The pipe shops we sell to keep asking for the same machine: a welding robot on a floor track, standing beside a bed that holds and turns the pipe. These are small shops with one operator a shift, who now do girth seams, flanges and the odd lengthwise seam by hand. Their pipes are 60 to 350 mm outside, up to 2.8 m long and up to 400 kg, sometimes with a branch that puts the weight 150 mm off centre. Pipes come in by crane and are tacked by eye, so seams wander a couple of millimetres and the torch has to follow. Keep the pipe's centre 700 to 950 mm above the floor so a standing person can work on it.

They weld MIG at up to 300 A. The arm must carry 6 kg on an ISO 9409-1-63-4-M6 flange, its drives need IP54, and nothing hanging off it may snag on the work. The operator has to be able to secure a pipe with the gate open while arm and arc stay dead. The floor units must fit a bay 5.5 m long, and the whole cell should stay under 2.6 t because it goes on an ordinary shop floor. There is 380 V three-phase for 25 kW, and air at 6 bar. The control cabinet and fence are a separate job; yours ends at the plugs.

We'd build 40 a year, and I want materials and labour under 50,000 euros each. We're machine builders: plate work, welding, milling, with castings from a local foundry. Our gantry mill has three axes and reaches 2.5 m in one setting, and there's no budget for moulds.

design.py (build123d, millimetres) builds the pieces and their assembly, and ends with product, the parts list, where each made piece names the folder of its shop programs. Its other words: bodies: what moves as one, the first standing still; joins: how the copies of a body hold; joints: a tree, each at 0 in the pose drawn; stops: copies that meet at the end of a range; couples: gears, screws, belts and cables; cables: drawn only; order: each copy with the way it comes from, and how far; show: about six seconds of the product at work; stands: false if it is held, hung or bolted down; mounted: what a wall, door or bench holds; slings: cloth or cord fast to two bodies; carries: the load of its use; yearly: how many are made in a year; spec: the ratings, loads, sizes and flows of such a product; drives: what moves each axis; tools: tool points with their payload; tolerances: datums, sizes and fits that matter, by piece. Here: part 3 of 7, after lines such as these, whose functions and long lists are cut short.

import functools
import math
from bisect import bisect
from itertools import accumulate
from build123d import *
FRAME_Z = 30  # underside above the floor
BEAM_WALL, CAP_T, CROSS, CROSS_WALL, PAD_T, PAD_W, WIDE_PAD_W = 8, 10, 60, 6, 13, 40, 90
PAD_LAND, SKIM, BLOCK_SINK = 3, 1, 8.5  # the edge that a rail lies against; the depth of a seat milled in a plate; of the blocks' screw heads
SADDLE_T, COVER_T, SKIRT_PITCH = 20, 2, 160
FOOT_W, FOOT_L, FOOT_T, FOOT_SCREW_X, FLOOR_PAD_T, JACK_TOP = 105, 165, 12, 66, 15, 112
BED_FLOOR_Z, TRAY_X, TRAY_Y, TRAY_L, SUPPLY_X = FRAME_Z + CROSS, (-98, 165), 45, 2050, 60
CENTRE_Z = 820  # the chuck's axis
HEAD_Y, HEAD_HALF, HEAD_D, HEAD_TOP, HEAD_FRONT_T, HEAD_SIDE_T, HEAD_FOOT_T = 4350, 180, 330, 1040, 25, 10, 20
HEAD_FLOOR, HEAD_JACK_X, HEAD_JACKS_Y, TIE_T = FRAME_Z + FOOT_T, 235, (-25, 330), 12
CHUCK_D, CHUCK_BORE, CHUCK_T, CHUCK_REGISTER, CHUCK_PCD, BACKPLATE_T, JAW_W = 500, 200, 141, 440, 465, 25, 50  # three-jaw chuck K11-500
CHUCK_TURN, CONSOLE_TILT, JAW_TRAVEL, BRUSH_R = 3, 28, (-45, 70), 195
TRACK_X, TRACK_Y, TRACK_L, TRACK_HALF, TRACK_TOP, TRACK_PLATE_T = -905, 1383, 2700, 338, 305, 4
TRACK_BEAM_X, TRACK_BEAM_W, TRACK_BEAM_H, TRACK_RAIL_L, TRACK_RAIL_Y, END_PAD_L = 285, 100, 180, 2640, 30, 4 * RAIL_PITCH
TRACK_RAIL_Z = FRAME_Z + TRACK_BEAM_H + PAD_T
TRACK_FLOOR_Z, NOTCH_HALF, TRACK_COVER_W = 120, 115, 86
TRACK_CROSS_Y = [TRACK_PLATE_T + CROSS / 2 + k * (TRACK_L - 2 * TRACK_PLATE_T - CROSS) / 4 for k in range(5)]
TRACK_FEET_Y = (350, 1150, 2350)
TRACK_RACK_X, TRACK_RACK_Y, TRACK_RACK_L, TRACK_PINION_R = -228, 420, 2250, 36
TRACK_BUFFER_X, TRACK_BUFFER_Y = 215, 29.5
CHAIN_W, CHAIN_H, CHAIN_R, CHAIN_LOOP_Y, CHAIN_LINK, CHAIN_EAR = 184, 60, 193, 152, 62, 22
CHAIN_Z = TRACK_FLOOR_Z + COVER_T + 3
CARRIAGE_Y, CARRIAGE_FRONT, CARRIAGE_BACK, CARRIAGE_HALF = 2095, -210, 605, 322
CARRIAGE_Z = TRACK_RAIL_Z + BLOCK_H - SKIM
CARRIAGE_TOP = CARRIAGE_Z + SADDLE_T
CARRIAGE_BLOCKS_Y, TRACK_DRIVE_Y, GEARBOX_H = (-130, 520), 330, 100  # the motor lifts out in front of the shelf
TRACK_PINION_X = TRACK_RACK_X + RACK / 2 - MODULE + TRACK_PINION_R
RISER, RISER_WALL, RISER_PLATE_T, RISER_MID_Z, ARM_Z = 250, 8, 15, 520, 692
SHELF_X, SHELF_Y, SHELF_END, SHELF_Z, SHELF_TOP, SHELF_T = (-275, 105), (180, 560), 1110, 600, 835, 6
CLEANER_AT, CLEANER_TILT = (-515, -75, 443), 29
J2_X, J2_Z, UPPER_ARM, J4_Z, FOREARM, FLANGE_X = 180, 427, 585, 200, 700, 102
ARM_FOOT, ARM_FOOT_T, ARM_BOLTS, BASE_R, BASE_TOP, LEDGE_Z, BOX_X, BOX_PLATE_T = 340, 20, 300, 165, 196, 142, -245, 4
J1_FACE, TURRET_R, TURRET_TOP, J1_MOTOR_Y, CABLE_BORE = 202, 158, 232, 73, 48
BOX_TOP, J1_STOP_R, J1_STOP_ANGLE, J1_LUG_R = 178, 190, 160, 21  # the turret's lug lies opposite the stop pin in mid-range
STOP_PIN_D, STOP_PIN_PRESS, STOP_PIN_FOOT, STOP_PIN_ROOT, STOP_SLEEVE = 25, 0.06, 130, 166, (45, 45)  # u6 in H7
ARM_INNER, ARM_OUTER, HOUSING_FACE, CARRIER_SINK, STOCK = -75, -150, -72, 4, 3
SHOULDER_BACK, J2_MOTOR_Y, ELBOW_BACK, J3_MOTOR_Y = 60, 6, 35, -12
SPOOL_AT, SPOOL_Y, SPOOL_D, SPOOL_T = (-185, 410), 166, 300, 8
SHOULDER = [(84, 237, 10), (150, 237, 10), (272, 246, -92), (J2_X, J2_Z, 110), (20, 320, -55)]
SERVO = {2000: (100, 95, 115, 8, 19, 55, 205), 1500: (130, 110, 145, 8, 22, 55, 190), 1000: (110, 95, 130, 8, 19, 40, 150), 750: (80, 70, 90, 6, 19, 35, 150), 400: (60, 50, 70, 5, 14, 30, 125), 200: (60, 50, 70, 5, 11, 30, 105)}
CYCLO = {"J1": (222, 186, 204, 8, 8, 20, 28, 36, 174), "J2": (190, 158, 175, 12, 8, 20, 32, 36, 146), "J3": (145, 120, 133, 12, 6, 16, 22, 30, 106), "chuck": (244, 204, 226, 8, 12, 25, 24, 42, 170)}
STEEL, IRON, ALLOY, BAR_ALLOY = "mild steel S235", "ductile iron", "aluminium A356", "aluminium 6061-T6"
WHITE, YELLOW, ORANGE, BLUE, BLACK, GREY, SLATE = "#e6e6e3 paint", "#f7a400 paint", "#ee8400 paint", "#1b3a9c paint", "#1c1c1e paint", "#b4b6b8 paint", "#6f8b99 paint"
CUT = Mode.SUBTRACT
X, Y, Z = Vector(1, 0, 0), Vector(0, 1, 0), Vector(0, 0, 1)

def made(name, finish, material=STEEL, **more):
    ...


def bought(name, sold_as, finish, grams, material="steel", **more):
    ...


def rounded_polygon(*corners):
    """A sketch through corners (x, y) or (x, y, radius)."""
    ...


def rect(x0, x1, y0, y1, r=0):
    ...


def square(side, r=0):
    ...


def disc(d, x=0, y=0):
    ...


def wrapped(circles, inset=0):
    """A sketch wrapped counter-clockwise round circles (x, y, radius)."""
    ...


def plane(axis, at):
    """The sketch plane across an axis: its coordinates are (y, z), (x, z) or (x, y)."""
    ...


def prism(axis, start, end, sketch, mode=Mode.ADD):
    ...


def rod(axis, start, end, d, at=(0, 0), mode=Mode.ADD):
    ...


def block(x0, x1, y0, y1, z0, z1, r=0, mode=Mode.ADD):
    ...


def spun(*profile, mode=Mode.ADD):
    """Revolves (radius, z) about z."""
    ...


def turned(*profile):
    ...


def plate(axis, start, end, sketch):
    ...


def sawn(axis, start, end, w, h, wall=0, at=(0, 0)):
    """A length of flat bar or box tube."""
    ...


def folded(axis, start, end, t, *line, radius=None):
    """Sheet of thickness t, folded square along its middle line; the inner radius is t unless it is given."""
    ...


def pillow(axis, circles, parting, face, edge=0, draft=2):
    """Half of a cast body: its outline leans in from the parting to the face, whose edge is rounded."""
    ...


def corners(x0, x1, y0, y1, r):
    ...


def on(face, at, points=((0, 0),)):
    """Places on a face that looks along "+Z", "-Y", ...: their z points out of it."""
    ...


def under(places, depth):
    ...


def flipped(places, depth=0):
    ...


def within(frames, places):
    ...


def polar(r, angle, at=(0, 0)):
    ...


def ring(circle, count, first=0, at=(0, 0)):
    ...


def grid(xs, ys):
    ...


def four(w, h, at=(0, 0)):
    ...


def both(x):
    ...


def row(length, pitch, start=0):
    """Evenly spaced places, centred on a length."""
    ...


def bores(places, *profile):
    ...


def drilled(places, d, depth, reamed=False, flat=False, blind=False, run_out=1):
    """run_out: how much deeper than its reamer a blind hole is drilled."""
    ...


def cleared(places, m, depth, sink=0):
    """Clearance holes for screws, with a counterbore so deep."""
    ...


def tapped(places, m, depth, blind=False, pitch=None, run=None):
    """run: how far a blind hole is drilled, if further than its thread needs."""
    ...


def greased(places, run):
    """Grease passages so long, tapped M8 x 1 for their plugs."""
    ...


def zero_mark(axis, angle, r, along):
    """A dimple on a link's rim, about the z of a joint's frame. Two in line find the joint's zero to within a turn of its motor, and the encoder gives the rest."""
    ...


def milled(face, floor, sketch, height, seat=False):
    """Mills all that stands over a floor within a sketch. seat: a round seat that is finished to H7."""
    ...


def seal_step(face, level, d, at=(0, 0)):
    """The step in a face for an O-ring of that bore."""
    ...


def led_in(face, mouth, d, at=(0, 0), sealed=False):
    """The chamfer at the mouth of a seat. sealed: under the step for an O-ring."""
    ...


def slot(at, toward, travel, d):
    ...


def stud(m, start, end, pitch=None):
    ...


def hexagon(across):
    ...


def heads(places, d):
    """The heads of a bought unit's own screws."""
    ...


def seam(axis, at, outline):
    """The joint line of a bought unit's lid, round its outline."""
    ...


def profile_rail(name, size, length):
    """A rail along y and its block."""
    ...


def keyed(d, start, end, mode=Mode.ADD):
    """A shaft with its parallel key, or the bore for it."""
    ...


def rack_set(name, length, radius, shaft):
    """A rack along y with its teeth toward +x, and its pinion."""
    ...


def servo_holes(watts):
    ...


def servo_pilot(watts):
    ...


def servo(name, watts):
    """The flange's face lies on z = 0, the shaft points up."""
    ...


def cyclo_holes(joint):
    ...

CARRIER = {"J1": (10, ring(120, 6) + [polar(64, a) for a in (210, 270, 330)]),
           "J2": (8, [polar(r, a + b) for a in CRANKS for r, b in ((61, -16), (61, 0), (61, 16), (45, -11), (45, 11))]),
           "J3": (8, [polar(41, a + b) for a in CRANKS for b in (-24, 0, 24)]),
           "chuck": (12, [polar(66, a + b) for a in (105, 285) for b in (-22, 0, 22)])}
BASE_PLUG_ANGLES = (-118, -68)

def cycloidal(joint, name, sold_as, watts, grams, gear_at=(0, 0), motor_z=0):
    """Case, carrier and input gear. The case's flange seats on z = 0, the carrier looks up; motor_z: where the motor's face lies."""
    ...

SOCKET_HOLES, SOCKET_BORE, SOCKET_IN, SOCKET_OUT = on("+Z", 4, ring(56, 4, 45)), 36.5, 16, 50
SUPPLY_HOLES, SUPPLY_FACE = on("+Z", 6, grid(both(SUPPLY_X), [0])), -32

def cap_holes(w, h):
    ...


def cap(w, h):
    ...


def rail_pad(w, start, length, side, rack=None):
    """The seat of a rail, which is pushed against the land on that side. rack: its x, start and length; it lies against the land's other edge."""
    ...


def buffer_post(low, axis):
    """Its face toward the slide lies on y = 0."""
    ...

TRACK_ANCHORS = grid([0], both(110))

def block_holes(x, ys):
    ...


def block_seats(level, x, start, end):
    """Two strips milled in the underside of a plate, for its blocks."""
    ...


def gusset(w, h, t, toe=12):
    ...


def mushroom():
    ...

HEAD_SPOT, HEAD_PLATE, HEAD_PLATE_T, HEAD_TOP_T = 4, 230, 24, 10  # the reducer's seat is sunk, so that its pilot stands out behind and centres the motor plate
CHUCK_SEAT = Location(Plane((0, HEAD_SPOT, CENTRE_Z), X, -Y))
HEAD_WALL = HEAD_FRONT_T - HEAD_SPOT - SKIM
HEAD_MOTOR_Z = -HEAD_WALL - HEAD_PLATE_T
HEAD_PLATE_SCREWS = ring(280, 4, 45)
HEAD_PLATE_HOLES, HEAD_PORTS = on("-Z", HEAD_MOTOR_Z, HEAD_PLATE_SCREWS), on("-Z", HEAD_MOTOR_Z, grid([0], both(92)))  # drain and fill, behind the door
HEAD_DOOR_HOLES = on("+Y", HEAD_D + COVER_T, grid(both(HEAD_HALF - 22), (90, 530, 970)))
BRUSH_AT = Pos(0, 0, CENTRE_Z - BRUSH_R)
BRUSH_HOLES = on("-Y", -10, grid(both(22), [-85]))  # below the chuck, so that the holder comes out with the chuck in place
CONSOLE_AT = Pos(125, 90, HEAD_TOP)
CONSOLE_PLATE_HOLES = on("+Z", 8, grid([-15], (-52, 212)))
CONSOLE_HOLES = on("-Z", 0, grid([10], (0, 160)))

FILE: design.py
@made("Pedestal front", WHITE)
def make_pedestal_front():
    with BuildPart() as part:
        plate("Y", 0, HEAD_FRONT_T, rect(-HEAD_HALF, HEAD_HALF, HEAD_FLOOR, HEAD_TOP - HEAD_TOP_T))
        milled("+Y", HEAD_FRONT_T - SKIM, Pos(0, CENTRE_Z) * square(HEAD_PLATE + 6, 12), SKIM)
        seal_step("+Y", HEAD_FRONT_T - SKIM, CYCLO["chuck"][1], (0, CENTRE_Z))
        milled("-Y", HEAD_SPOT, disc(CYCLO["chuck"][0] + 6, 0, CENTRE_Z), HEAD_SPOT)
        milled("-Y", HEAD_FRONT_T - SKIM, disc(CYCLO["chuck"][1], 0, CENTRE_Z), HEAD_WALL, seat=True)
        led_in("-Y", HEAD_SPOT, CYCLO["chuck"][1], (0, CENTRE_Z), sealed=True)
        tapped(within(CHUCK_SEAT, on("+Z", 0, cyclo_holes("chuck"))), 12, HEAD_WALL)
        tapped(within(CHUCK_SEAT, on("+Z", HEAD_SPOT, HEAD_PLATE_SCREWS)), 10, HEAD_FRONT_T - SKIM)
        tapped(within(BRUSH_AT, under(BRUSH_HOLES, 10)), 8, HEAD_FRONT_T)
    return part.part


HEAD_SOCKET, HEAD_EARTH = (190, 355), on("+X", HEAD_SIDE_T / 2, [(270, 355)])[0] * Rot(0, 0, 180)


@made("Pedestal side", WHITE)
def make_pedestal_side():
    with BuildPart() as part:
        plate("X", -HEAD_SIDE_T / 2, HEAD_SIDE_T / 2, rect(HEAD_FRONT_T, HEAD_D, HEAD_FLOOR, HEAD_TOP - HEAD_TOP_T))
        drilled(on("+X", HEAD_SIDE_T / 2, [HEAD_SOCKET]), SOCKET_BORE, HEAD_SIDE_T)
        tapped(within(on("+X", HEAD_SIDE_T / 2, [HEAD_SOCKET]), under(SOCKET_HOLES, 4)), 4, HEAD_SIDE_T)
        tapped([HEAD_EARTH], 6, HEAD_SIDE_T)
    return part.part


@made("Pedestal door post", WHITE)
def make_pedestal_door_post():
    with BuildPart() as part:
        sawn("Z", HEAD_FLOOR, HEAD_TOP - HEAD_TOP_T, 24, 10, at=(0, HEAD_D - 5))
        tapped(on("+Y", HEAD_D, [(0, p.position.Z) for p in HEAD_DOOR_HOLES[:3]]), 6, 10)
    return part.part


@made("Pedestal top", WHITE)
def make_pedestal_top():
    with BuildPart() as part:
        plate("Z", HEAD_TOP - HEAD_TOP_T, HEAD_TOP, rect(-HEAD_HALF, HEAD_HALF, 0, HEAD_D))
        tapped(within(CONSOLE_AT, under(CONSOLE_PLATE_HOLES, 8)), 6, HEAD_TOP_T)
        drilled(within(CONSOLE_AT, flipped(CONSOLE_HOLES)), 16, HEAD_TOP_T)
    return part.part


@made("Pedestal gusset", WHITE)
def make_pedestal_gusset():
    return gusset(70, 310, 10)


@made("Pedestal door", WHITE)
def make_pedestal_door():
    with BuildPart() as part:
        plate("Y", HEAD_D, HEAD_D + COVER_T, rect(4 - HEAD_HALF, HEAD_HALF - 4, HEAD_FLOOR + 10, HEAD_TOP - 4, 5))
        for z in range(700, 900, 25):  # vents behind the motor
            prism("Y", HEAD_D, HEAD_D + COVER_T, wrapped([(-80, z, 4), (80, z, 4)]), CUT)
        cleared(HEAD_DOOR_HOLES, 6, COVER_T)
    return part.part


@made("Chuck motor plate", "zinc steel")
def make_chuck_motor_plate():  # the recess for the reducer's pilot and the motor's bore are cut in one set-up; with three O-rings it closes the grease room
    floor = -CYCLO["chuck"][6] - 0.5
    with BuildPart() as part:
        plate("Z", HEAD_MOTOR_Z - SKIM / 2, SKIM / 2 - HEAD_WALL, square(HEAD_PLATE, 15))
        milled("+Z", -HEAD_WALL, square(HEAD_PLATE + 20), SKIM)
        milled("+Z", floor, disc(CYCLO["chuck"][1]), -HEAD_WALL - floor, seat=True)
        milled("+Z", HEAD_MOTOR_Z, disc(SERVO[1500][1]), HEAD_PLATE_T, seat=True)
        milled("+Z", floor - 4, slot((0, 0), 90, HEAD_PORTS[1].position.Y, 18), 4)  # the grease's way to both plugs
        led_in("+Z", -HEAD_WALL, CYCLO["chuck"][1])
        milled("-Z", HEAD_MOTOR_Z, square(HEAD_PLATE + 20), SKIM)
        led_in("-Z", HEAD_MOTOR_Z, SERVO[1500][1], sealed=True)
        greased(HEAD_PORTS, floor - HEAD_MOTOR_Z - 3)
        cleared(HEAD_PLATE_HOLES, 10, HEAD_PLATE_T)
        tapped(on("-Z", HEAD_MOTOR_Z, servo_holes(1500)), 8, 13, True, run=15.5)
    return part.part


BACKPLATE_Z = CYCLO["chuck"][7] - 3
CHUCK_Z = BACKPLATE_Z + BACKPLATE_T - 5
CHUCK_HOLES = ring(CHUCK_PCD, 6, 30)


@made("Chuck backplate", "bright steel")
def make_chuck_backplate():
    with BuildPart() as part:
        plate("Z", BACKPLATE_Z, BACKPLATE_Z + BACKPLATE_T, disc(CHUCK_D))
        milled("-Z", BACKPLATE_Z + 3, disc(CYCLO["chuck"][8]), 3, seat=True)
        led_in("-Z", BACKPLATE_Z, CYCLO["chuck"][8])
        milled("-Z", BACKPLATE_Z + 1, Face(disc(2 * BRUSH_R + 40).outer_wire(), [disc(2 * BRUSH_R - 40).outer_wire()]), 1)  # bare track for the brushes
        milled("+Z", CHUCK_Z, Face(disc(CHUCK_D + 50).outer_wire(), [disc(CHUCK_REGISTER - 0.05).outer_wire()]), 5)
        cleared(on("+Z", CHUCK_Z + 5, CARRIER["chuck"][1]), 12, BACKPLATE_T - 3)
        tapped(on("+Z", CHUCK_Z, CHUCK_HOLES), 16, BACKPLATE_T - 5)
    return part.part


CHUCK_UNIT = "three-jaw scroll chuck K11-500, bore 200, with lifting eye"


@bought("Chuck", CHUCK_UNIT, "#8a8076 steel", 150000)
def make_chuck():
    with BuildPart() as part:
        spun((CHUCK_BORE / 2, 6), (CHUCK_REGISTER / 2, 6), (CHUCK_REGISTER / 2, 0), (CHUCK_D / 2, 0), (CHUCK_D / 2, CHUCK_T, 3), (CHUCK_BORE / 2, CHUCK_T))
        for angle in (0, 120, 240):
            add(Solid.make_box(CHUCK_D / 2, JAW_W + 0.1, 30, Plane((0, -JAW_W / 2 - 0.05, CHUCK_T - 30))).rotate(Axis.Z, angle), mode=CUT)  # jaw slot
            add(Solid.make_box(30, 19, 19, Plane((CHUCK_D / 2 - 25, -9.5, 50))).rotate(Axis.Z, angle + 60), mode=CUT)  # key square
        add(Solid.make_torus(17, 5, Plane((*polar(CHUCK_D / 2 + 18, 116), 70))))
        cleared(on("+Z", CHUCK_T, CHUCK_HOLES), 16, CHUCK_T, 17)
    return part.part


@bought("Chuck jaw", CHUCK_UNIT, "#6a655c steel", 4000)
def make_chuck_jaw():
    with BuildPart() as part:
        prism("Y", -JAW_W / 2, JAW_W / 2, rounded_polygon((70, -30), (235, -30), (235, 20), (200, 20), (200, 42), (140, 42), (140, 64), (70, 64)))
        prism("Z", -30, 64, rounded_polygon((69, 8), (88, JAW_W / 2 + 1), (69, JAW_W / 2 + 1)), CUT)
        prism("Z", -30, 64, rounded_polygon((69, -8), (69, -JAW_W / 2 - 1), (88, -JAW_W / 2 - 1)), CUT)
        for x, top in ((110, 64), (172, 42)):  # the top jaw's screws
            rod("Z", top - 14, top, 32, (x, 0), CUT)
            rod("Z", top - 14, top - 2, 29, (x, 0))
            prism("Z", top - 12, top, Pos(x, 0) * hexagon(17), CUT)
    return part.part


@bought("Return brush", "welding current return, 500 A, two sprung copper-graphite brushes in an insulated holder", "copper", 900, "copper")
def make_return_brush():
    with BuildPart() as part:
        prism("Y", -10, 0, rect(-36, 36, -98, 22, 5))
        prism("Y", -28, 0, rect(-32, 32, -18, 18, 3))
        for x in both(15):
            prism("Y", HEAD_SPOT - BACKPLATE_Z - 1.03, 0, rect(x - 12, x + 12, -12, 12))
        cleared(BRUSH_HOLES, 8, 10)
    return part.part


@made("Console plate", YELLOW)
def make_console_plate():
    with BuildPart() as part:
        plate("Z", 0, 8, rect(-50, 72, -65, 225, 6))
        cleared(CONSOLE_PLATE_HOLES + CONSOLE_HOLES, 6, 8)
    return part.part


CONSOLE_UNIT = "operator console 24 V with start, stop, jog, two-hand and emergency stop buttons and a two-position key switch"
CONSOLE_FACE = Pos(68, 0, 8) * Rot(0, -CONSOLE_TILT, 0)


@bought("Console", CONSOLE_UNIT, "#c9cbc8 paint", 2500)
def make_console():
    top = polar(262, 90 + CONSOLE_TILT, (68, 8))
    with BuildPart() as part:
        prism("Y", -40, 200, rounded_polygon((-45, 8), (68, 8), (*top, 5), (*polar(100, 180 + CONSOLE_TILT, top), 5)))
        add(Solid.extrude(plane("X", -1) * rect(-18, 178, 56, 178, 4), X * 4).moved(CONSOLE_FACE))  # the panel that carries the buttons
        for at in within(CONSOLE_FACE, on("+X", -1, grid((20, 80, 140), (85, 145)))):
            add(Solid.make_cylinder(13, 9).moved(at))
        for at in within(CONSOLE_FACE, on("-Y", -39, [(-30, 110)]) + on("+Y", 199, [(-30, 110)])):  # the two-hand buttons
            add(Solid.make_cylinder(11, 11).moved(at))
        tapped(under(CONSOLE_HOLES, 8), 6, 12)
    return part.part


@bought("Mode switch", CONSOLE_UNIT, "#f2c200 plastic", 90, "PC")
def make_mode_switch():  # its key chooses between loading and welding
    with BuildPart() as part:
        block(-20, 20, -20, 20, 0, 22, 4)
        rod("Z", 22, 30, 22)
        block(-1, 1, -10, 10, 30, 48)
    return part.part


@bought("Emergency stop button", CONSOLE_UNIT, "red plastic", 60, "ABS")
def make_emergency_stop_button():
    return mushroom()


# ---------------------------------------------------------------- track
TRACK_INNER, TRACK_OUTER = TRACK_BEAM_X - TRACK_BEAM_W / 2, TRACK_BEAM_X + TRACK_BEAM_W / 2
TRACK_CROSS_HOLES = grid(both(70), [TRACK_FLOOR_Z - 18])
TRACK_COVER_HOLES = on("+X", TRACK_OUTER + COVER_T, grid(row(TRACK_L - 60, 520, 30 - TRACK_L / 2), [FRAME_Z + TRACK_BEAM_H - 18]))
TRACK_SIDES = [Pos(0, TRACK_L / 2, 0) * Rot(0, 0, a) for a in (0, 180)]
TRACK_BUFFER_Z, TRACK_EARTH = CARRIAGE_Z + SADDLE_T / 2, Pos(TRACK_BUFFER_X - 8, 0, TRACK_FLOOR_Z) * Rot(0, 0, 90)
TRACK_PLATE_HOLES = [(x + s * TRACK_BEAM_X, z) for s in (-1, 1) for x, z in cap_holes(TRACK_BEAM_W, TRACK_BEAM_H) if s * x > 0 or z > FRAME_Z + TRACK_BEAM_H / 2] + TRACK_CROSS_HOLES
CHAIN_TOP_Z, CHAIN_FIXED_Y, CHAIN_END_Y = CHAIN_Z + 2 * CHAIN_R, TRACK_CROSS_Y[2] - CHAIN_EAR, CARRIAGE_Y - TRACK_Y - 245
CHAIN_FIXED, CHAIN_MOVING = Pos(0, CHAIN_FIXED_Y + CHAIN_EAR, CHAIN_Z + 5), Pos(0, CHAIN_END_Y + CHAIN_EAR, CHAIN_TOP_Z + 5)  # on its end brackets
make_track_rail, make_track_block = profile_rail("Track", 30, TRACK_RAIL_L)
make_track_rack, make_track_pinion = rack_set("Track", TRACK_RACK_L, TRACK_PINION_R, 25)
make_track_motor, make_track_rotor = servo("Track", 1500)


@made("Track beam", WHITE)
def make_track_beam():
    with BuildPart() as part:
        sawn("Y", *both(TRACK_L / 2 - TRACK_PLATE_T - CAP_T), TRACK_BEAM_W, TRACK_BEAM_H, BEAM_WALL, (TRACK_BEAM_X, FRAME_Z + TRACK_BEAM_H / 2))
        tapped(under(TRACK_COVER_HOLES, COVER_T), 6, BEAM_WALL)
    return part.part

@made("Track beam cap", WHITE)
def make_track_beam_cap():
    with BuildPart() as part:
        cap(TRACK_BEAM_W, TRACK_BEAM_H)
    return part.part


@made("Track cross member", WHITE)
def make_track_cross_member():
    with BuildPart() as part:
        sawn("X", *both(TRACK_INNER), CROSS, CROSS, CROSS_WALL, (0, TRACK_FLOOR_Z - CROSS / 2))
        tapped(on("-Y", -CROSS / 2, TRACK_CROSS_HOLES) + on("+Z", TRACK_FLOOR_Z, grid(both(SUPPLY_X), [0])) + [TRACK_EARTH], 6, CROSS_WALL)
    return part.part


@made("Track rail pad", WHITE)
def make_track_rail_pad():
    return rail_pad(PAD_W, TRACK_RAIL_Y + END_PAD_L, TRACK_RAIL_L - END_PAD_L, -1)


@made("Track end pad", WHITE)
def make_track_end_pad():
    return rail_pad(PAD_W, -END_PAD_L / 2, END_PAD_L, -1)


@made("Track rack pad", WHITE)
def make_track_rack_pad():
    return rail_pad(WIDE_PAD_W, TRACK_RAIL_Y + END_PAD_L, TRACK_RAIL_L - END_PAD_L, 1, (TRACK_RACK_X + TRACK_BEAM_X, TRACK_RACK_Y, TRACK_RACK_L))


@made("Track buffer post", WHITE)
def make_track_buffer_post():
    return buffer_post(TRACK_FLOOR_Z, TRACK_BUFFER_Z)


TROUGH_HOLES = on("+Z", CHAIN_Z, grid(both(SUPPLY_X), (TRACK_CROSS_Y[0], *TRACK_CROSS_Y[3:])))
CHAIN_FIXED_HOLES = within(CHAIN_FIXED, under(SUPPLY_HOLES, 11))


@made("Track floor", BLACK)
def make_track_floor():
    with BuildPart() as part:
        plate("Z", TRACK_FLOOR_Z, TRACK_FLOOR_Z + COVER_T, rect(-190, 190, TRACK_PLATE_T + 1, TRACK_L - TRACK_PLATE_T - 1))
        drilled(under(TROUGH_HOLES + CHAIN_FIXED_HOLES, 3), 7.5, COVER_T)
        for side, y in grid((-1, 1), TRACK_FEET_Y):  # notches through which a socket reaches each jack screw, its lock nut and its anchors
            block(*sorted((side * (TRACK_INNER - FOOT_SCREW_X - 30), side * TRACK_INNER)), *(y + a for a in both(TRACK_ANCHORS[1][1] + 28)), TRACK_FLOOR_Z, TRACK_FLOOR_Z + COVER_T, 12, CUT)
    return part.part


@made("Chain trough", ORANGE)
def make_chain_trough():
    x = CHAIN_W / 2 + 8
    with BuildPart() as part:
        folded("Y", TRACK_PLATE_T + 1, TRACK_L - TRACK_PLATE_T - 1, 3, (-x, CHAIN_Z + 55), (-x, CHAIN_Z - 1.5), (x, CHAIN_Z - 1.5), (x, CHAIN_Z + 55))
        drilled(TROUGH_HOLES + CHAIN_FIXED_HOLES, 7.5, 3)
    return part.part


@made("Track end plate", WHITE)
def make_track_end_plate():
    half = [(NOTCH_HALF, CHAIN_Z, 3), (NOTCH_HALF, TRACK_TOP, 3), (TRACK_HALF, TRACK_TOP, 3), (TRACK_HALF, FRAME_Z, 3)]
    with BuildPart() as part:
        plate("Y", 0, TRACK_PLATE_T, rounded_polygon(*half[::-1], *[(-x, z, r) for x, z, r in half]))
        cleared(on("-Y", 0, TRACK_PLATE_HOLES), 6, TRACK_PLATE_T)
    return part.part


@made("Track cover", YELLOW)
def make_track_cover():
    with BuildPart() as part:
        folded("Y", *both(TRACK_L / 2 - TRACK_PLATE_T - 0.5), COVER_T, (TRACK_OUTER + 1, FRAME_Z + TRACK_BEAM_H - 28), (TRACK_OUTER + 1, TRACK_TOP - 1), (TRACK_HALF - TRACK_COVER_W, TRACK_TOP - 1))
        drilled(TRACK_COVER_HOLES, 7.5, COVER_T)  # wide, for the length of the row
        ends = [s * (TRACK_L / 2 - y) for s in (-1, 1) for y in (37, 66)]
        drilled(on("+X", TRACK_OUTER + COVER_T, grid(ends, (242, 286))) + on("+Z", TRACK_TOP, grid([301], ends)), 6.6, COVER_T)
    return part.part


@bought("Drag chain", "closed drag chain 45 x 150, least radius 175, with end brackets and its cables and hoses", "#29292b plastic", 14000, "PA6")
def make_drag_chain():  # its loop opens to the height between its two brackets
    middle = CHAIN_Z + CHAIN_H / 2 + CHAIN_R

    def band(half):
        a, b = (CHAIN_R + half, CHAIN_R - half)
        return rounded_polygon((CHAIN_FIXED_Y, middle - a), (CHAIN_FIXED_Y, middle - b), (CHAIN_LOOP_Y - b, middle - b, b), (CHAIN_LOOP_Y - b, middle + b, b), (CHAIN_END_Y, middle + b),
                               (CHAIN_END_Y, middle + a), (CHAIN_LOOP_Y - a, middle + a, a), (CHAIN_LOOP_Y - a, middle - a, a))
    seams = [Pos(0, y, middle - CHAIN_R) * Rot(180, 0, 0) for y in range(CHAIN_LOOP_Y + CHAIN_LINK, round(CHAIN_FIXED_Y) - 20, CHAIN_LINK)]
    seams += [Pos(0, CHAIN_LOOP_Y, middle) * Rot(18 * k + 9, 0, 0) * Pos(0, 0, CHAIN_R) for k in range(10)]
    seams += [Pos(0, y, middle + CHAIN_R) for y in range(CHAIN_LOOP_Y + CHAIN_LINK // 2, CHAIN_END_Y - 20, CHAIN_LINK)]
    gap = Solid.make_box(CHAIN_W + 2, 5, CHAIN_H + 10, Plane((-CHAIN_W / 2 - 1, -2.5, -CHAIN_H / 2 - 5))).cut(Solid.make_box(CHAIN_W - 6, 5, CHAIN_H - 8, Plane((3 - CHAIN_W / 2, -2.5, 4 - CHAIN_H / 2))))
    with BuildPart() as part:
        prism("X", -CHAIN_W / 2, CHAIN_W / 2, band(CHAIN_H / 2))
        prism("X", -75, 75, band(22.5), CUT)
        add([gap.moved(p) for p in seams], mode=CUT)  # the joints between the links
        bores(within(seams, on("+X", CHAIN_W / 2, [(18, 0)]) + on("-X", -CHAIN_W / 2, [(18, 0)])), (8, 0), (8, -2), (11, -2), (11, 0))  # round their pivots
        block(-CHAIN_W / 2, CHAIN_W / 2, CHAIN_FIXED_Y, CHAIN_FIXED_Y + 40, CHAIN_Z, CHAIN_Z + 5)
        block(-CHAIN_W / 2, CHAIN_W / 2, CHAIN_END_Y, CHAIN_END_Y + 40, CHAIN_TOP_Z, CHAIN_TOP_Z + 5)
        cleared(within([CHAIN_FIXED, CHAIN_MOVING], under(SUPPLY_HOLES, 6)), 6, 5)
    return part.part


# ---------------------------------------------------------------- carriage
ON_CARRIAGE = Pos(0, TRACK_Y - CARRIAGE_Y, 0)
RISER_HOLES = on("+Z", CARRIAGE_TOP + RISER_PLATE_T, four(ARM_BOLTS, ARM_BOLTS))
DRIVE_AT = Pos(TRACK_PINION_X, TRACK_DRIVE_Y, CARRIAGE_TOP)
GEARBOX_HOLES = on("+Z", 12, ring(165, 4, 45))
MANIFOLD_Y, MANIFOLD_OUTLETS = CARRIAGE_FRONT + 18, range(-18, 90, 24)
MANIFOLD_HOLES = on("+Z", CARRIAGE_TOP + 22, grid((-40, 100), [MANIFOLD_Y]))
SHELF_FOOT_HOLES = on("+Z", CARRIAGE_TOP + SHELF_T, grid([-36], (-160, 0, 160)))
SHELF_MIDDLE = sum(SHELF_Y) / 2
SHELF_FEET = [Pos(SHELF_X[1], SHELF_MIDDLE, 0), Pos(-70, SHELF_MIDDLE, 0) * Rot(0, 0, 180)]


@made("Carriage plate", ORANGE)
def make_carriage_plate():
    with BuildPart() as part:
        plate("Z", CARRIAGE_Z, CARRIAGE_TOP, rect(-CARRIAGE_HALF, CARRIAGE_HALF, CARRIAGE_FRONT, CARRIAGE_BACK, 8))
        block_seats(CARRIAGE_Z, TRACK_BEAM_X, CARRIAGE_FRONT, CARRIAGE_BACK)
        drilled(on("+Z", CARRIAGE_TOP, [(TRACK_PINION_X, TRACK_DRIVE_Y)]), 94, SADDLE_T)  # wide: the gearbox is slid in its screw holes to set the mesh
        cleared(on("+Z", CARRIAGE_TOP, block_holes(TRACK_BEAM_X, CARRIAGE_BLOCKS_Y)), 8, SADDLE_T, BLOCK_SINK)
        tapped(under(RISER_HOLES, RISER_PLATE_T), 16, SADDLE_T)
        tapped(within(DRIVE_AT, under(GEARBOX_HOLES, 12)) + within(SHELF_FEET, under(SHELF_FOOT_HOLES, SHELF_T)), 8, SADDLE_T)
        tapped(under(MANIFOLD_HOLES, 22), 6, SADDLE_T)
    return part.part


GEARBOX_UNIT = "planetary gearbox size 115, 10 to 1, 210 N m, with clamping input hub"


@bought("Track gearbox", GEARBOX_UNIT, "grey steel", 4500)
def make_track_gearbox():
    with BuildPart() as part:
        prism("Z", 0, 12, square(140, 8))
        rod("Z", -10, 0, 89.98)
        rod("Z", 0, GEARBOX_H, 108)
        prism("Z", GEARBOX_H - 16, GEARBOX_H, rounded_polygon(*[(*p, 8) for p in ring(184, 4)]))
        rod("Z", GEARBOX_H - 6, GEARBOX_H, SERVO[1500][1], mode=CUT)
        rod("Z", -10, GEARBOX_H, 36.1, mode=CUT)
        rod("Z", 14, 38, 80.1, mode=CUT)
        drilled(GEARBOX_HOLES, 10, 12)
        tapped(on("+Z", GEARBOX_H, ring(SERVO[1500][2], 4)), 8, 16)
    return part.part


@bought("Track gearbox output", GEARBOX_UNIT, "bright steel", 1500)
def make_track_gearbox_output():
    with BuildPart() as part:
        rod("Z", -12, 14.1, 36)
        rod("Z", 14.1, 37.9, 80)
        keyed(25, TRACK_RAIL_Z + 2 - CARRIAGE_TOP, -12)
    return part.part


@bought("Track gearbox input", GEARBOX_UNIT, "bright steel", 300)
def make_track_gearbox_input():
    with BuildPart() as part:
        rod("Z", 10, GEARBOX_H - 38.1, 36)
        keyed(SERVO[1500][4], 10, SERVO[1500][5], CUT)
    return part.part


RISER_FOOT_STOCK, RISER_TOP_STOCK, RISER_FACING = 1, 2, square(ARM_FOOT + 20)  # both ends of the riser are faced after welding
RISER_TOOLING = on("+Z", CARRIAGE_TOP + RISER_PLATE_T, four(200, 200))  # holes that hold the foot on the mill


def riser_plate(low, t):
    plate("Z", low, low + t, square(ARM_FOOT, 10))
    drilled(on("+Z", low + t), 150, t)


@made("Riser foot", ORANGE)
def make_riser_foot():
    with BuildPart() as part:
        riser_plate(CARRIAGE_TOP - RISER_FOOT_STOCK, RISER_PLATE_T + RISER_FOOT_STOCK)
        milled("-Z", CARRIAGE_TOP, RISER_FACING, RISER_FOOT_STOCK)
        cleared(RISER_HOLES, 16, RISER_PLATE_T)
        drilled(RISER_TOOLING, 8, RISER_PLATE_T)
    return part.part


@made("Riser lower tube", ORANGE)
def make_riser_lower_tube():
    with BuildPart() as part:
        sawn("Z", CARRIAGE_TOP + RISER_PLATE_T, RISER_MID_Z, RISER, RISER, RISER_WALL)
    return part.part


@made("Riser middle plate", ORANGE)
def make_riser_middle_plate():
    with BuildPart() as part:
        riser_plate(RISER_MID_Z, RISER_PLATE_T)
        block(-CHAIN_W / 2 - 8, CHAIN_W / 2 + 8, -ARM_FOOT / 2, -RISER / 2, RISER_MID_Z, RISER_MID_Z + RISER_PLATE_T, mode=CUT)  # the cables rise here
    return part.part


@made("Riser upper tube", ORANGE)
def make_riser_upper_tube():
    with BuildPart() as part:
        sawn("Z", RISER_MID_Z + RISER_PLATE_T, ARM_Z - ARM_FOOT_T, RISER, RISER, RISER_WALL)
    return part.part


FOOT_PINS, FOOT_PIN_IN = grid([ARM_BOLTS / 2], both(110)), 15


@made("Riser top", ORANGE)
def make_riser_top():
    with BuildPart() as part:
        riser_plate(ARM_Z - ARM_FOOT_T, ARM_FOOT_T + RISER_TOP_STOCK)
        milled("+Z", ARM_Z, RISER_FACING, RISER_TOP_STOCK)
        tapped(on("+Z", ARM_Z, four(ARM_BOLTS, ARM_BOLTS)), 16, ARM_FOOT_T)
        drilled(on("+Z", ARM_Z, FOOT_PINS), 12, FOOT_PIN_IN, reamed=True, blind=True, run_out=0)
    return part.part


@made("Riser gusset", ORANGE)
def make_riser_gusset():
    return gusset(42, 62, 10)


CARRIAGE_EARTH = Pos(86, -185, CHAIN_TOP_Z) * Rot(0, 0, 180)


@made("Chain bracket", ORANGE)
def make_chain_bracket():
    with BuildPart() as part:
        plate("Z", CHAIN_TOP_Z - 8, CHAIN_TOP_Z, rect(-CHAIN_W / 2 - 6, CHAIN_W / 2 + 6, CHAIN_END_Y + TRACK_Y - CARRIAGE_Y - 5, -RISER / 2))
        tapped(within(ON_CARRIAGE * CHAIN_MOVING, under(SUPPLY_HOLES, 11)) + [CARRIAGE_EARTH], 6, 8)
    return part.part


LUBRICATOR_X = ARM_FOOT / 2 + 8
LUBRICATOR_HOLES = on("+X", LUBRICATOR_X + 3, grid((-130, -10), [625]))


@made("Lubricator plate", ORANGE)
def make_lubricator_plate():
    with BuildPart() as part:
        plate("X", ARM_FOOT / 2, LUBRICATOR_X, rect(-145, 5, RISER_MID_Z, ARM_Z - 8))
        tapped(under(LUBRICATOR_HOLES, 3), 6, 8)
    return part.part


LUBRICATOR_UNIT = "automatic oil lubricator 24 V, 1 litre, with timer"


@bought("Lubricator", LUBRICATOR_UNIT, "#f2c200 paint", 1800, "aluminium")
def make_lubricator():
    x = LUBRICATOR_X
    with BuildPart() as part:
        prism("X", x, x + 3, rect(-140, 0, 608, 642, 5))
        block(x, x + 98, -120, -20, 548, 670, 5)
        prism("X", x + 96, x + 98, rect(-105, -35, 580, 645, 4), CUT)  # the timer's panel
        for y in (-90, -70, -50):  # its keys
            rod("X", x + 96, x + 98, 11, (y, 594))
        cleared(LUBRICATOR_HOLES, 6, 3)
    return part.part


@bought("Lubricator tank", LUBRICATOR_UNIT, "#55504a plastic", 900, "PC")
def make_lubricator_tank():
    with BuildPart() as part:
        block(LUBRICATOR_X + 6, LUBRICATOR_X + 92, -114, -26, 455, 548, 12)
    return part.part


@bought("Oil manifold", "oil metering manifold, five outlets", "brass", 350, "brass")
def make_oil_manifold():
    y = MANIFOLD_Y
    with BuildPart() as part:
        block(-50, 110, y - 10, y + 10, CARRIAGE_TOP, CARRIAGE_TOP + 22)
        for x in MANIFOLD_OUTLETS:
            rod("Z", CARRIAGE_TOP, CARRIAGE_TOP + 36, 11, (x, y))
        cleared(MANIFOLD_HOLES, 6, 22)
    return part.part


COOLER_AT, WELDER_AT = Pos(-85, 650, SHELF_Z), Pos(-85, 990, SHELF_Z)
COOLER_HOLES, WELDER_HOLES = on("-Z", -SHELF_T, four(260, 120, (0, 110))), on("-Z", -SHELF_T, four(260, 150))
SHELF_WALL_X = (SHELF_X[1], -70)


@made("Shelf foot", YELLOW)
def make_shelf_foot():
    with BuildPart() as part:
        plate("Z", CARRIAGE_TOP, CARRIAGE_TOP + SHELF_T, rect(-55, 12, *both((SHELF_Y[1] - SHELF_Y[0]) / 2), 4))
        cleared(SHELF_FOOT_HOLES, 8, SHELF_T)
    return part.part


def shelf_wall(top):
    low, deck = CARRIAGE_TOP + SHELF_T, SHELF_Z - SHELF_T
    with BuildPart() as part:
        plate("X", -SHELF_T / 2, SHELF_T / 2, rounded_polygon((SHELF_Y[0], low), (SHELF_Y[1], low), (SHELF_END, deck - 50), (SHELF_END, deck), *top))
    return part.part


@made("Shelf wall", "#f5c000 paint")
def make_shelf_wall():
    return shelf_wall([(SHELF_Y[1], SHELF_Z - SHELF_T), (SHELF_Y[1], SHELF_TOP, 4), (SHELF_Y[0], SHELF_TOP, 4)])


@made("Shelf rib", YELLOW)
def make_shelf_rib():
    return shelf_wall([(SHELF_Y[0], SHELF_Z - SHELF_T)])


@made("Shelf", YELLOW)
def make_shelf():
    with BuildPart() as part:
        plate("Z", SHELF_Z - SHELF_T, SHELF_Z, rect(SHELF_X[0], SHELF_X[1] - SHELF_T / 2, 440, SHELF_END))
        cleared(within(COOLER_AT, COOLER_HOLES) + within(WELDER_AT, WELDER_HOLES), 8, SHELF_T)
    return part.part


@bought("Torch cooler", "torch water cooler 230 V 260 W, 9 litres", GREY, 24000)
def make_torch_cooler():
    with BuildPart() as part:
        block(-175, 175, -205, 205, 0, 335, 6)
        seam("Z", 322, rect(-175, 175, -205, 205, 6))
        heads(on("+Z", 335, grid(both(150), (-170, 0, 170))), 10)
        for z in range(60, 260, 25):  # louvres
            prism("X", -175, -172, rect(-140, 140, z, z + 10), CUT)
        tapped(under(COOLER_HOLES, SHELF_T), 8, 16)
    return part.part


WELDER_PANEL = Location(Plane((260, 0, 297.5), Y, (175, 0, 40)))
WELDER_UNIT = "MIG welding power source 350 A, 380 V 13 kVA, with robot interface and a fused 230 V outlet for its cooler"


@bought("Welder", WELDER_UNIT, "#85888c paint", 34000)
def make_welder():
    with BuildPart() as part:
        prism("X", -185, 150, rounded_polygon((-115, 0), (115, 0), (115, 385, 20), (-115, 385, 20)))
        tapped(under(WELDER_HOLES, SHELF_T), 8, 16)
    return part.part


@bought("Welder front", WELDER_UNIT, "#1d1d1f plastic", 4000, "ABS")
def make_welder_front():
    with BuildPart() as part:
        prism("Y", -120, 120, rounded_polygon((150, 2), (262, 2, 10), (280, 210, 30), (240, 385, 25), (150, 400), (90, 400, 5), (90, 385), (150, 385)))
        prism("X", 130, 175, rounded_polygon((-110, 390), (110, 390), (85, 452, 18), (-85, 452, 18)))  # handle
        prism("X", 130, 175, rect(-65, 65, 402, 430, 10), CUT)
        for y in both(55):  # output sockets
            rod("X", 250, 290, 36, (y, 110))
    return part.part


@bought("Welder panel", WELDER_UNIT, "#c4d2d8 plastic", 300, "PC")
def make_welder_panel():
    with BuildPart() as part:
        prism("Z", 0, 2, rect(-70, 70, -62, 62, 8))
        rod("Z", 2, 16, 30, (45, 28))  # knob
        for x in (-46, -4):  # displays
            block(x - 17, x + 17, 28, 52, 1, 2, 2, CUT)
        for x, y in grid((-45, -15, 15, 45), (-48, -32)):  # keys
            block(x - 10, x + 10, y - 5, y + 5, 2, 3.5, 2)
    return part.part


CLEANER = Pos(*CLEANER_AT) * Rot(CLEANER_TILT, 0, 0)
CLEANER_HOLES = on("-Z", -8, four(120, 90))
CLEANER_ARM_Z, POST, CLEANER_TABLE = 345, 50, 256
CLEANER_PORTS, CLEANER_PORT_X = [(-42, 400), (-26, 367), (0, 50), (-14, 50)], 91  # to the nozzle clamp; the supply
CLEANER_CYLINDER_HOLES = on("-Z", CLEANER_TABLE - 12, grid((-18, 32), [200]))
POST_Y = CLEANER_AT[1] + 8 * math.sin(math.radians(CLEANER_TILT))
POST_TOP = CLEANER_AT[2] - 8 * math.cos(math.radians(CLEANER_TILT))
CLEANER_UNIT = "torch cleaning station 24 V, 6 bar, with reamer, spray and cutter"


@made("Cleaner arm", ORANGE)
def make_cleaner_arm():
    x = CLEANER_AT[0]
    with BuildPart() as part:
        plate("Z", CLEANER_ARM_Z - 15, CLEANER_ARM_Z, rounded_polygon((-RISER / 2, 60), (-200, 60), (x - 45, POST_Y + 45, 15), (x - 45, POST_Y - 45, 15), (x + 45, POST_Y - 45, 15), (-230, -100), (-RISER / 2, -100)))
    return part.part


@made("Cleaner post", ORANGE)
def make_cleaner_post():
    with BuildPart() as part:
        sawn("Z", CLEANER_ARM_Z, POST_TOP + POST, POST, POST, 4)
        split(bisect_by=Plane(Pos(0, 0, POST_TOP) * Rot(CLEANER_TILT, 0, 0)), keep=Keep.BOTTOM)
    return part.part


@made("Cleaner plate", ORANGE)
def make_cleaner_plate():
    with BuildPart() as part:
        plate("Z", -8, 0, rect(-82, 82, -65, 75, 6))
        cleared(CLEANER_HOLES, 8, 8)
    return part.part


@bought("Torch cleaner", CLEANER_UNIT, BLUE, 11000)
def make_torch_cleaner():
    with BuildPart() as part:
        prism("X", -77, 77, rounded_polygon((-60, 0), (70, 0), (70, 420, 6), (-60, 420, 10)))  # valve cabinet
        block(-70, 55, 70, 150, 60, CLEANER_TABLE - 12, 4)  # reamer motor
        block(-75, 105, 70, 310, CLEANER_TABLE - 12, CLEANER_TABLE, 4)  # table
        block(-75, -35, 250, 320, CLEANER_TABLE, 338, 5)  # nozzle clamp
        block(55, 110, 185, 310, 170, 355, 8)  # wire cutter
        block(75, 108, 85, 205, 50, CLEANER_TABLE - 12, 4)  # chute
        prism("X", 104, 108, rect(138, 150, 50, 200), CUT)
        prism("X", 108, 110, rect(215, 285, 250, 320, 3), CUT)
        rod("Z", 418, 420, 56, (0, 5), CUT)
        heads(on("-Y", -60, grid(both(45), [400])) + on("+X", 110, [(200, 335), (295, 335), (200, 190)]), 9)  # the lids' screws
        for at in CLEANER_PORTS:  # push-in fittings
            rod("X", 76, CLEANER_PORT_X, 13, at)
        cleared(CLEANER_CYLINDER_HOLES, 6, 12)
        tapped(under(CLEANER_HOLES, 8), 8, 16)
    return part.part


@bought("Torch cleaner clamp", "compact air clamp 40 x 15 with spray nozzle, 6 bar", "aluminium", 900, "aluminium")
def make_torch_cleaner_clamp():
    with BuildPart() as part:
        prism("X", -34, 54, rect(165, 232, CLEANER_TABLE, 335, 8))
        rod("Z", CLEANER_TABLE, 405, 30, (-50, 130))
        block(-60, 0, 120, 180, CLEANER_TABLE, CLEANER_TABLE + 28)
        tapped(under(CLEANER_CYLINDER_HOLES, 12), 6, 12)
    return part.part


# ---------------------------------------------------------------- arm: base and first axis
J1_SEAT = Pos(0, 0, J1_FACE - CYCLO["J1"][7])
J1_MOTOR = Location(Plane((0, J1_MOTOR_Y, TURRET_TOP), X, -Z))
BOX_FACE, BASE_EARTH = BOX_X - BOX_PLATE_T, Pos(-105, 152, ARM_FOOT_T) * Rot(0, 0, 135)
CONNECTOR_HOLES = on("-X", BOX_FACE, grid((-88, 0, 88), (38, 162)))
BASE_PLUGS = [Rot(0, 0, a) * on("+X", BASE_R - 1.1, [(0, 140)])[0] for a in BASE_PLUG_ANGLES]
J1_STOP_AT = polar(J1_STOP_R, J1_STOP_ANGLE)
make_j1_case, make_j1_carrier, make_j1_gear = cycloidal("J1", "J1", "sealed hollow cycloidal reducer size 50, 100 to 1, 490 N m, with main bearings and centre gear", 2000, 14600, (0, J1_MOTOR_Y), TURRET_TOP - J1_SEAT.position.Z)
make_j1_motor, make_j1_rotor = servo("J1", 2000)


@functools.cache
def base_casting():
    """The outer body and the room inside; parted at the foot."""
    with BuildPart() as body:
        add(pillow("Z", corners(*both(ARM_FOOT / 2 + 1), *both(ARM_FOOT / 2 + 1), 16), -STOCK, ARM_FOOT_T, 2))
        spun((0, -STOCK), (BASE_R + 2, -STOCK), (BASE_R - 3, BASE_TOP + STOCK, 5), (0, BASE_TOP + STOCK))
        add(pillow("Z", corners(BOX_X - 8, -80, -112, 112, 14), -STOCK, BOX_TOP + 2, 7, 1.5))  # connector box
        block(BOX_X - 20, BOX_X, -120, 120, -STOCK, BOX_TOP + 4, mode=CUT)  # the core's print forms its face
    with BuildPart() as room:
        spun((0, -STOCK - 1), (140, -STOCK - 1), (140, 14), (BASE_R - 7, 26, 5), (BASE_R - 11, 185, 8), (122, 185, 8), (120, LEDGE_Z, 8), (88, LEDGE_Z), (88, 170), (108, 170), (109, BASE_TOP + STOCK + 1), (0, BASE_TOP + STOCK + 1))
        prism("X", BOX_X + 14, -128, rect(-96, 96, 14, 166, 12))
        prism("X", BOX_X - 1, BOX_X + 15, rect(-76, 76, 48, 152, 12))
        block(J1_STOP_AT[0] - 27, J1_STOP_AT[0] + 27, J1_STOP_AT[1] - 27, 125, STOP_PIN_FOOT - 16, BOX_TOP, 20, CUT)  # the stop pin's boss, tied to the box's roof and side
    return body.part, room.part


@made("Arm base", WHITE, IRON)
def make_arm_base():
    seat = J1_SEAT.position.Z
    with BuildPart() as part:
        add(base_casting()[0])
        add(base_casting()[1], mode=CUT)
        milled("-Z", 0, rect(BOX_X - 30, 195, -195, 195), 6)
        for angle in (-90, 0, 90):  # reliefs between the foot's corners
            milled("-Z", 4, Rot(0, 0, angle) * rect(ARM_FOOT / 2 - 20, ARM_FOOT / 2 + 30, -90, 90, 10), 4)
        milled("+Z", BASE_TOP, disc(2 * BASE_R + 30), 6)
        milled("+Z", seat, disc(CYCLO["J1"][0] + 4), 32)
        milled("+Z", LEDGE_Z - 1, disc(CYCLO["J1"][1]), 30, seat=True)
        led_in("+Z", seat, CYCLO["J1"][1])
        milled("+Z", BOX_TOP, disc(STOP_SLEEVE[0] + 3, *J1_STOP_AT), 3)
        milled("+Z", STOP_PIN_ROOT, disc(STOP_PIN_D + 15, *J1_STOP_AT), BOX_TOP - STOP_PIN_ROOT)  # room for the stop pin to bend
        milled("+Z", STOP_PIN_FOOT, disc(STOP_PIN_D, *J1_STOP_AT), STOP_PIN_ROOT - STOP_PIN_FOOT, seat=True)
        cleared(on("-Z", 0, four(ARM_BOLTS, ARM_BOLTS)), 16, ARM_FOOT_T)  # four 18 holes on a 300 square
        drilled(on("-Z", 0, FOOT_PINS), 12, ARM_FOOT_T, reamed=True)
        tapped(within(J1_SEAT, on("+Z", 0, cyclo_holes("J1"))), 8, J1_SEAT.position.Z - LEDGE_Z)
        tapped(under(CONNECTOR_HOLES, BOX_PLATE_T), 5, 8, True)
        tapped(flipped([BASE_EARTH], ARM_FOOT_T), 6, ARM_FOOT_T)
        tapped(BASE_PLUGS, 12, 9.5)
        zero_mark(Pos(), 90, BASE_R - 2.5, BASE_TOP - 10)
    return part.part


@bought("Base plug", "grease bulkhead fitting M12 for a hose of 6, with screw plug", "zinc steel", 70)
def make_base_plug():  # fill and drain of the first axis's reducer
    with BuildPart() as part:
        spun((0, -16), (4.5, -16), (4.5, -9), (6, -9), (6, 0), (16, 0), (16, 12, 1.5), (9, 12), (9, 10), (0, 10))
        prism("Z", 5, 10, hexagon(8), CUT)
        stud(12, 0, -9)
    return part.part


@made("J1 stop pin", "zinc steel", "structural steel S355")
def make_j1_stop_pin():
    r, neck = (STOP_PIN_D + STOP_PIN_PRESS) / 2, BOX_TOP + STOP_SLEEVE[1]
    with BuildPart() as part:
        turned((0, STOP_PIN_FOOT), (r - 1, STOP_PIN_FOOT), (r, STOP_PIN_FOOT + 2), (r, neck), (r + 3, neck), (r + 3, neck + 4), (r + 2, neck + 5), (0, neck + 5))
    return part.part


@bought("J1 buffer", "polyurethane buffer bush 45 x 25 x 45, 90 Shore A", "#d8d4c8 rubber", 60, "rubber")
def make_j1_buffer():
    with BuildPart() as part:
        spun((STOP_PIN_D / 2, 0), (STOP_SLEEVE[0] / 2, 0), (STOP_SLEEVE[0] / 2, STOP_SLEEVE[1], 2), (STOP_PIN_D / 2, STOP_SLEEVE[1]))
    return part.part


SOCKETS, BOARD_GAP = on("-X", BOX_FACE, grid((-52, 0, 52), [76])), 10  # power, welding, signals
BOARD_AT = Location(Plane((BOX_X + BOARD_GAP, 0, 127), Y, X))
BOARD_W, BOARD_H, BOARD_HOLES = 110, 42, four(100, 32)
BOARD_PLUGS_X, BOARD_PLUGS_Y = [-39 + 13 * k for k in range(7)], -9  # the battery's, then the six encoders'
BATTERY_HOLES = on("-X", BOX_FACE - 4, grid(both(36), [127]))


@made("Connector plate", WHITE)
def make_connector_plate():
    with BuildPart() as part:
        plate("X", BOX_FACE, BOX_X, rect(-98, 98, 28, 172, 8))
        cleared(CONNECTOR_HOLES, 5, BOX_PLATE_T)
        drilled(SOCKETS, SOCKET_BORE, BOX_PLATE_T)
        drilled(on("-X", BOX_FACE, [(0, 127)]), 10, BOX_PLATE_T)
        tapped(under(within(SOCKETS, SOCKET_HOLES) + BATTERY_HOLES, 4), 4, BOX_PLATE_T)
        tapped(within(BOARD_AT, on("+Z", -BOARD_GAP, BOARD_HOLES)), 3, BOX_PLATE_T)
    return part.part


@bought("Encoder battery", "sealed battery box with primary lithium cell ER14505, 3.6 V 2.4 Ah", "black plastic", 45, "ABS")
def make_encoder_battery():
    with BuildPart() as part:
        prism("X", BOX_FACE - 4, BOX_FACE, rect(-42, 42, 118, 136, 3))
        prism("X", BOX_FACE - 20, BOX_FACE, rect(-30, 30, 116, 138, 3))
        cleared(BATTERY_HOLES, 4, 4)
    return part.part


@made("Encoder backup board", "green", "FR4")
def make_encoder_backup_board():
    with BuildPart() as part:
        block(*both(BOARD_W / 2), *both(BOARD_H / 2), 0, 1.6)
        drilled(on("+Z", 1.6, BOARD_HOLES), 3.2, 1.6)
    return part.part


@bought("Board spacer", f"spacer sleeve 3.2 x 6 x {BOARD_GAP}", "aluminium", 1, "aluminium")
def make_board_spacer():
    with BuildPart() as part:
        rod("Z", -BOARD_GAP, 0, 6)
        rod("Z", -BOARD_GAP, 0, 3.2, mode=CUT)
    return part.part


# ---------------------------------------------------------------- arm: turret and second axis
TURRET_LOW = J1_FACE - 3
SHOULDER_HOLES = on("-Z", TURRET_LOW, grid([106], (-46, 34)) + grid([136], (-30, 18)) + grid((100, 140), [-6]))
SHOULDER_PINS, SHOULDER_PIN_IN, J1_SEAL = grid([88], (-58, 46)), 20, 30
SPOOL_FOOT_HOLES = on("+Z", TURRET_TOP + SPOOL_T, [(-122, 58), (-95, 100)])
GUARD_HOLES = on("+Z", TURRET_TOP + 3, [(-75, -100), (5, -100)])
HARNESS_D, CLIP_Z, CLIP_T = 32, 20, 2
HARNESS_CLIP, CLIP_HOLES = Pos(58, -116, TURRET_TOP) * Rot(0, 0, 20), on("+Z", CLIP_T, [(26, 0)])
SHOULDER_POCKET, SHOULDER_PANEL = [(110, 296, 20), (152, 296, 20)], [(98, 254, 9), (146, 254, 9), (158, 284, 9), (98, 284, 9)]  # the panel leaves a rib along the front edge
SHOULDER_TOOLING = on("+Y", 4, grid((107, 131, 155), [296]))  # holes that hold it on the mill
J2_SEAT = Location(Plane((J2_X, ARM_INNER - CARRIER_SINK + CYCLO["J2"][7], J2_Z), X, -Y))
J2_MOTOR = Location(Plane((J2_X, J2_MOTOR_Y, J2_Z), X, -Y))
J2_DRAIN = on("+X", J2_X + SHOULDER[3][2], [(-2, J2_Z)])
make_j2_case, make_j2_carrier, make_j2_gear = cycloidal("J2", "J2", "sealed cycloidal reducer size 60, 102 to 1, 600 N m, with main bearings", 1500, 9300, motor_z=J2_SEAT.position.Y - J2_MOTOR_Y)
make_j2_motor, make_j2_rotor = servo("J2", 1500)


@functools.cache
def turret_casting():
    with BuildPart() as body:
        spun((0, TURRET_LOW), (TURRET_R + 1, TURRET_LOW), (TURRET_R - 1, TURRET_TOP + STOCK, 5), (0, TURRET_TOP + STOCK))
        add(pillow("Z", [(TURRET_R - 20, 0, J1_LUG_R + 4), (J1_STOP_R, 0, J1_LUG_R)], TURRET_LOW, TURRET_TOP + STOCK, 3).rotate(Axis.Z, J1_STOP_ANGLE - 180))  # the lug that meets the stop pin
    return body.part, None


@made("Turret", WHITE, IRON)
def make_turret():  # its shoulder is a casting of its own, so that a three-axis mill reaches both
    with BuildPart() as part:
        add(turret_casting()[0])
        pilot, floor, motor = SERVO[2000][1], TURRET_TOP - servo_pilot(2000) - 0.1, (0, J1_MOTOR_Y)
        milled("-Z", J1_FACE, disc(CYCLO["J1"][8]), 3, seat=True)  # it closes the input gear's grease room: face and pilot are fitted with flange sealant
        led_in("-Z", TURRET_LOW, CYCLO["J1"][8])
        milled("-Z", J1_FACE + 3, disc(CABLE_BORE + 5), 3)
        milled("+Z", TURRET_TOP, disc(2 * J1_STOP_R + 70), 6)
        milled("+Z", floor, disc(pilot, *motor), TURRET_TOP - floor, seat=True)
        led_in("+Z", TURRET_TOP, pilot, motor)
        seal_step("+Z", floor, J1_SEAL, motor)
        milled("+Z", TURRET_LOW + 1, disc(CABLE_BORE), 34)
        milled("+Z", TURRET_LOW + 1, disc(25, *motor), 34)
        drilled(on("+Z", TURRET_TOP, SHOULDER_PINS), 12, SHOULDER_PIN_IN, reamed=True, blind=True, run_out=0)
        cleared(on("+Z", TURRET_TOP, CARRIER["J1"][1]), 10, TURRET_TOP - J1_FACE, 15)
        cleared(SHOULDER_HOLES, 12, TURRET_TOP - TURRET_LOW, 13)
        tapped(within(J1_MOTOR, on("-Z", 0, servo_holes(2000))), 8, 16, True)
        tapped(under(SPOOL_FOOT_HOLES, SPOOL_T) + under(GUARD_HOLES, 3), 8, TURRET_TOP - TURRET_LOW)
        tapped(within(HARNESS_CLIP, under(CLIP_HOLES, CLIP_T)), 6, 12, True)
        zero_mark(Pos(), 90, TURRET_R + 0.5, TURRET_LOW + 6)
    return part.part


@bought("Cable sleeve", f"flanged nylon cable sleeve for a hollow reducer, bore {CABLE_BORE}", "black plastic", 25, "PA6")
def make_cable_sleeve():  # its flange lies between the carrier and the turret
    r, low, top = CABLE_BORE / 2, LEDGE_Z - 8, TURRET_TOP - 0.2
    with BuildPart() as part:
        spun((r - 1.5, low, 1), (r - 0.15, low), (r - 0.15, J1_FACE), (r + 2.2, J1_FACE), (r + 2.2, J1_FACE + 2.9), (r - 0.15, J1_FACE + 2.9), (r - 0.15, top), (r - 1.5, top, 1))
    return part.part


def cup(axis_at, d, face, floor):
    """A drafted hollow along y, which the mould's sand forms."""
    out = 1 if face > floor else -1
    with BuildPart() as hollow:
        spun((0, 0), (d / 2, 0, 4), (d / 2 + 0.05 * (abs(face - floor) + 2), abs(face - floor) + 2), (0, abs(face - floor) + 2))
    return hollow.part.moved(Location(Plane((axis_at[0], floor, axis_at[1]), z_dir=Y * out)))

@functools.cache
def shoulder_casting():
    near, seat = HOUSING_FACE, J2_SEAT.position.Y
    with BuildPart() as body:
        add(pillow("Y", SHOULDER, 0, near, 4, 1.5))
        add(pillow("Y", SHOULDER, 0, SHOULDER_BACK, 6, 1.5))
        add([cup((J2_X, J2_Z), 184, SHOULDER_BACK, J2_MOTOR_Y + STOCK), cup((J2_X, J2_Z), CYCLO["J2"][1] - 12, near, seat + CYCLO["J2"][6] - 2),
             pillow("Y", SHOULDER_POCKET, near - 1, -16, 5), pillow("Y", SHOULDER_POCKET, SHOULDER_BACK + 1, 4, 5)], mode=CUT)
        add(pillow("Y", SHOULDER_PANEL, near - 1, near + 5, 2, 10), mode=CUT)
    return body.part, None


@made("Shoulder", WHITE, IRON)
def make_shoulder():
    seat, at = J2_SEAT.position.Y, (J2_X, J2_Z)
    with BuildPart() as part:
        add(shoulder_casting()[0])
        milled("-Z", TURRET_TOP, rect(50, 195, -100, 85), 12)
        milled("-Y", seat, disc(CYCLO["J2"][0] + 4, *at), 32)
        milled("-Y", seat + CYCLO["J2"][6] + 2, disc(CYCLO["J2"][1], *at), CYCLO["J2"][6] + 4, seat=True)
        milled("-Y", J2_MOTOR_Y + STOCK + 1, disc(SERVO[1500][1], *at), 22, seat=True)
        milled("+Y", J2_MOTOR_Y, disc(180, *at), 8)
        led_in("-Y", seat, CYCLO["J2"][1], at, sealed=True)
        led_in("+Y", J2_MOTOR_Y, SERVO[1500][1], at, sealed=True)
        greased(J2_DRAIN, SHOULDER[3][2] - SERVO[1500][1] / 2 + 1)
        drilled(on("-Z", TURRET_TOP, SHOULDER_PINS), 12, SHOULDER_PIN_IN + 1, reamed=True, blind=True)
        tapped(within(J2_SEAT, on("+Z", 0, cyclo_holes("J2"))), 8, 18, True)
        tapped(within(J2_MOTOR, on("-Z", 0, servo_holes(1500))), 8, 15)
        tapped(under(SHOULDER_HOLES, TURRET_TOP - TURRET_LOW), 12, 24, True)
        drilled(SHOULDER_TOOLING, 8, 20)
        zero_mark(J2_SEAT, -10, SHOULDER[3][2] - 1.5, seat - HOUSING_FACE - 8)
    return part.part


GLAND_AT, AIR_FITTING = (-80, 272), on("-Y", -125.5, [(-30, 262)])


@made("Turret cable plate", WHITE)
def make_turret_cable_plate():
    with BuildPart() as part:
        folded("X", -110, 35, 3, (-82, TURRET_TOP + 1.5), (-124, TURRET_TOP + 1.5), (-124, 312))
        prism("Y", -126, -122, rounded_polygon((0, 313), (36, 260), (36, 313)), CUT)
        drilled(on("-Y", -125.5, [GLAND_AT]), 32, 3)
        cleared(AIR_FITTING, 12, 3)
        drilled(on("-Y", -125.5, [(-103, 297), (-50, 297), (-25, 287), (-8, 270)]), 5, 3)  # for cable ties
        cleared(GUARD_HOLES, 8, 3)
    return part.part


@bought("Turret grommet", "rubber grommet for a 32 hole in 3 sheet, bore 24", "#d8d8d4 rubber", 10, "rubber")
def make_turret_grommet():
    with BuildPart() as part:
        spun((12, -4), (18, -4), (18, -1.5), (16, -1.5), (16, 1.5), (22, 1.5), (19, 9), (12, 9))
    return part.part


@bought("Harness clip", f"rubber-lined P-clip DIN 3016, {HARNESS_D} x 15, for M6", "zinc steel", 25)
def make_harness_clip():  # it grips the wrapped harness, so that the second axis does not pull on the fork
    with BuildPart() as part:
        rod("Y", -7.5, 7.5, 2 * CLIP_Z - 1, (0, CLIP_Z))
        block(0, 34, -7.5, 7.5, 0, CLIP_T)
        rod("Y", -7.5, 7.5, HARNESS_D, (0, CLIP_Z), CUT)
        cleared(CLIP_HOLES, 6, CLIP_T)
    return part.part
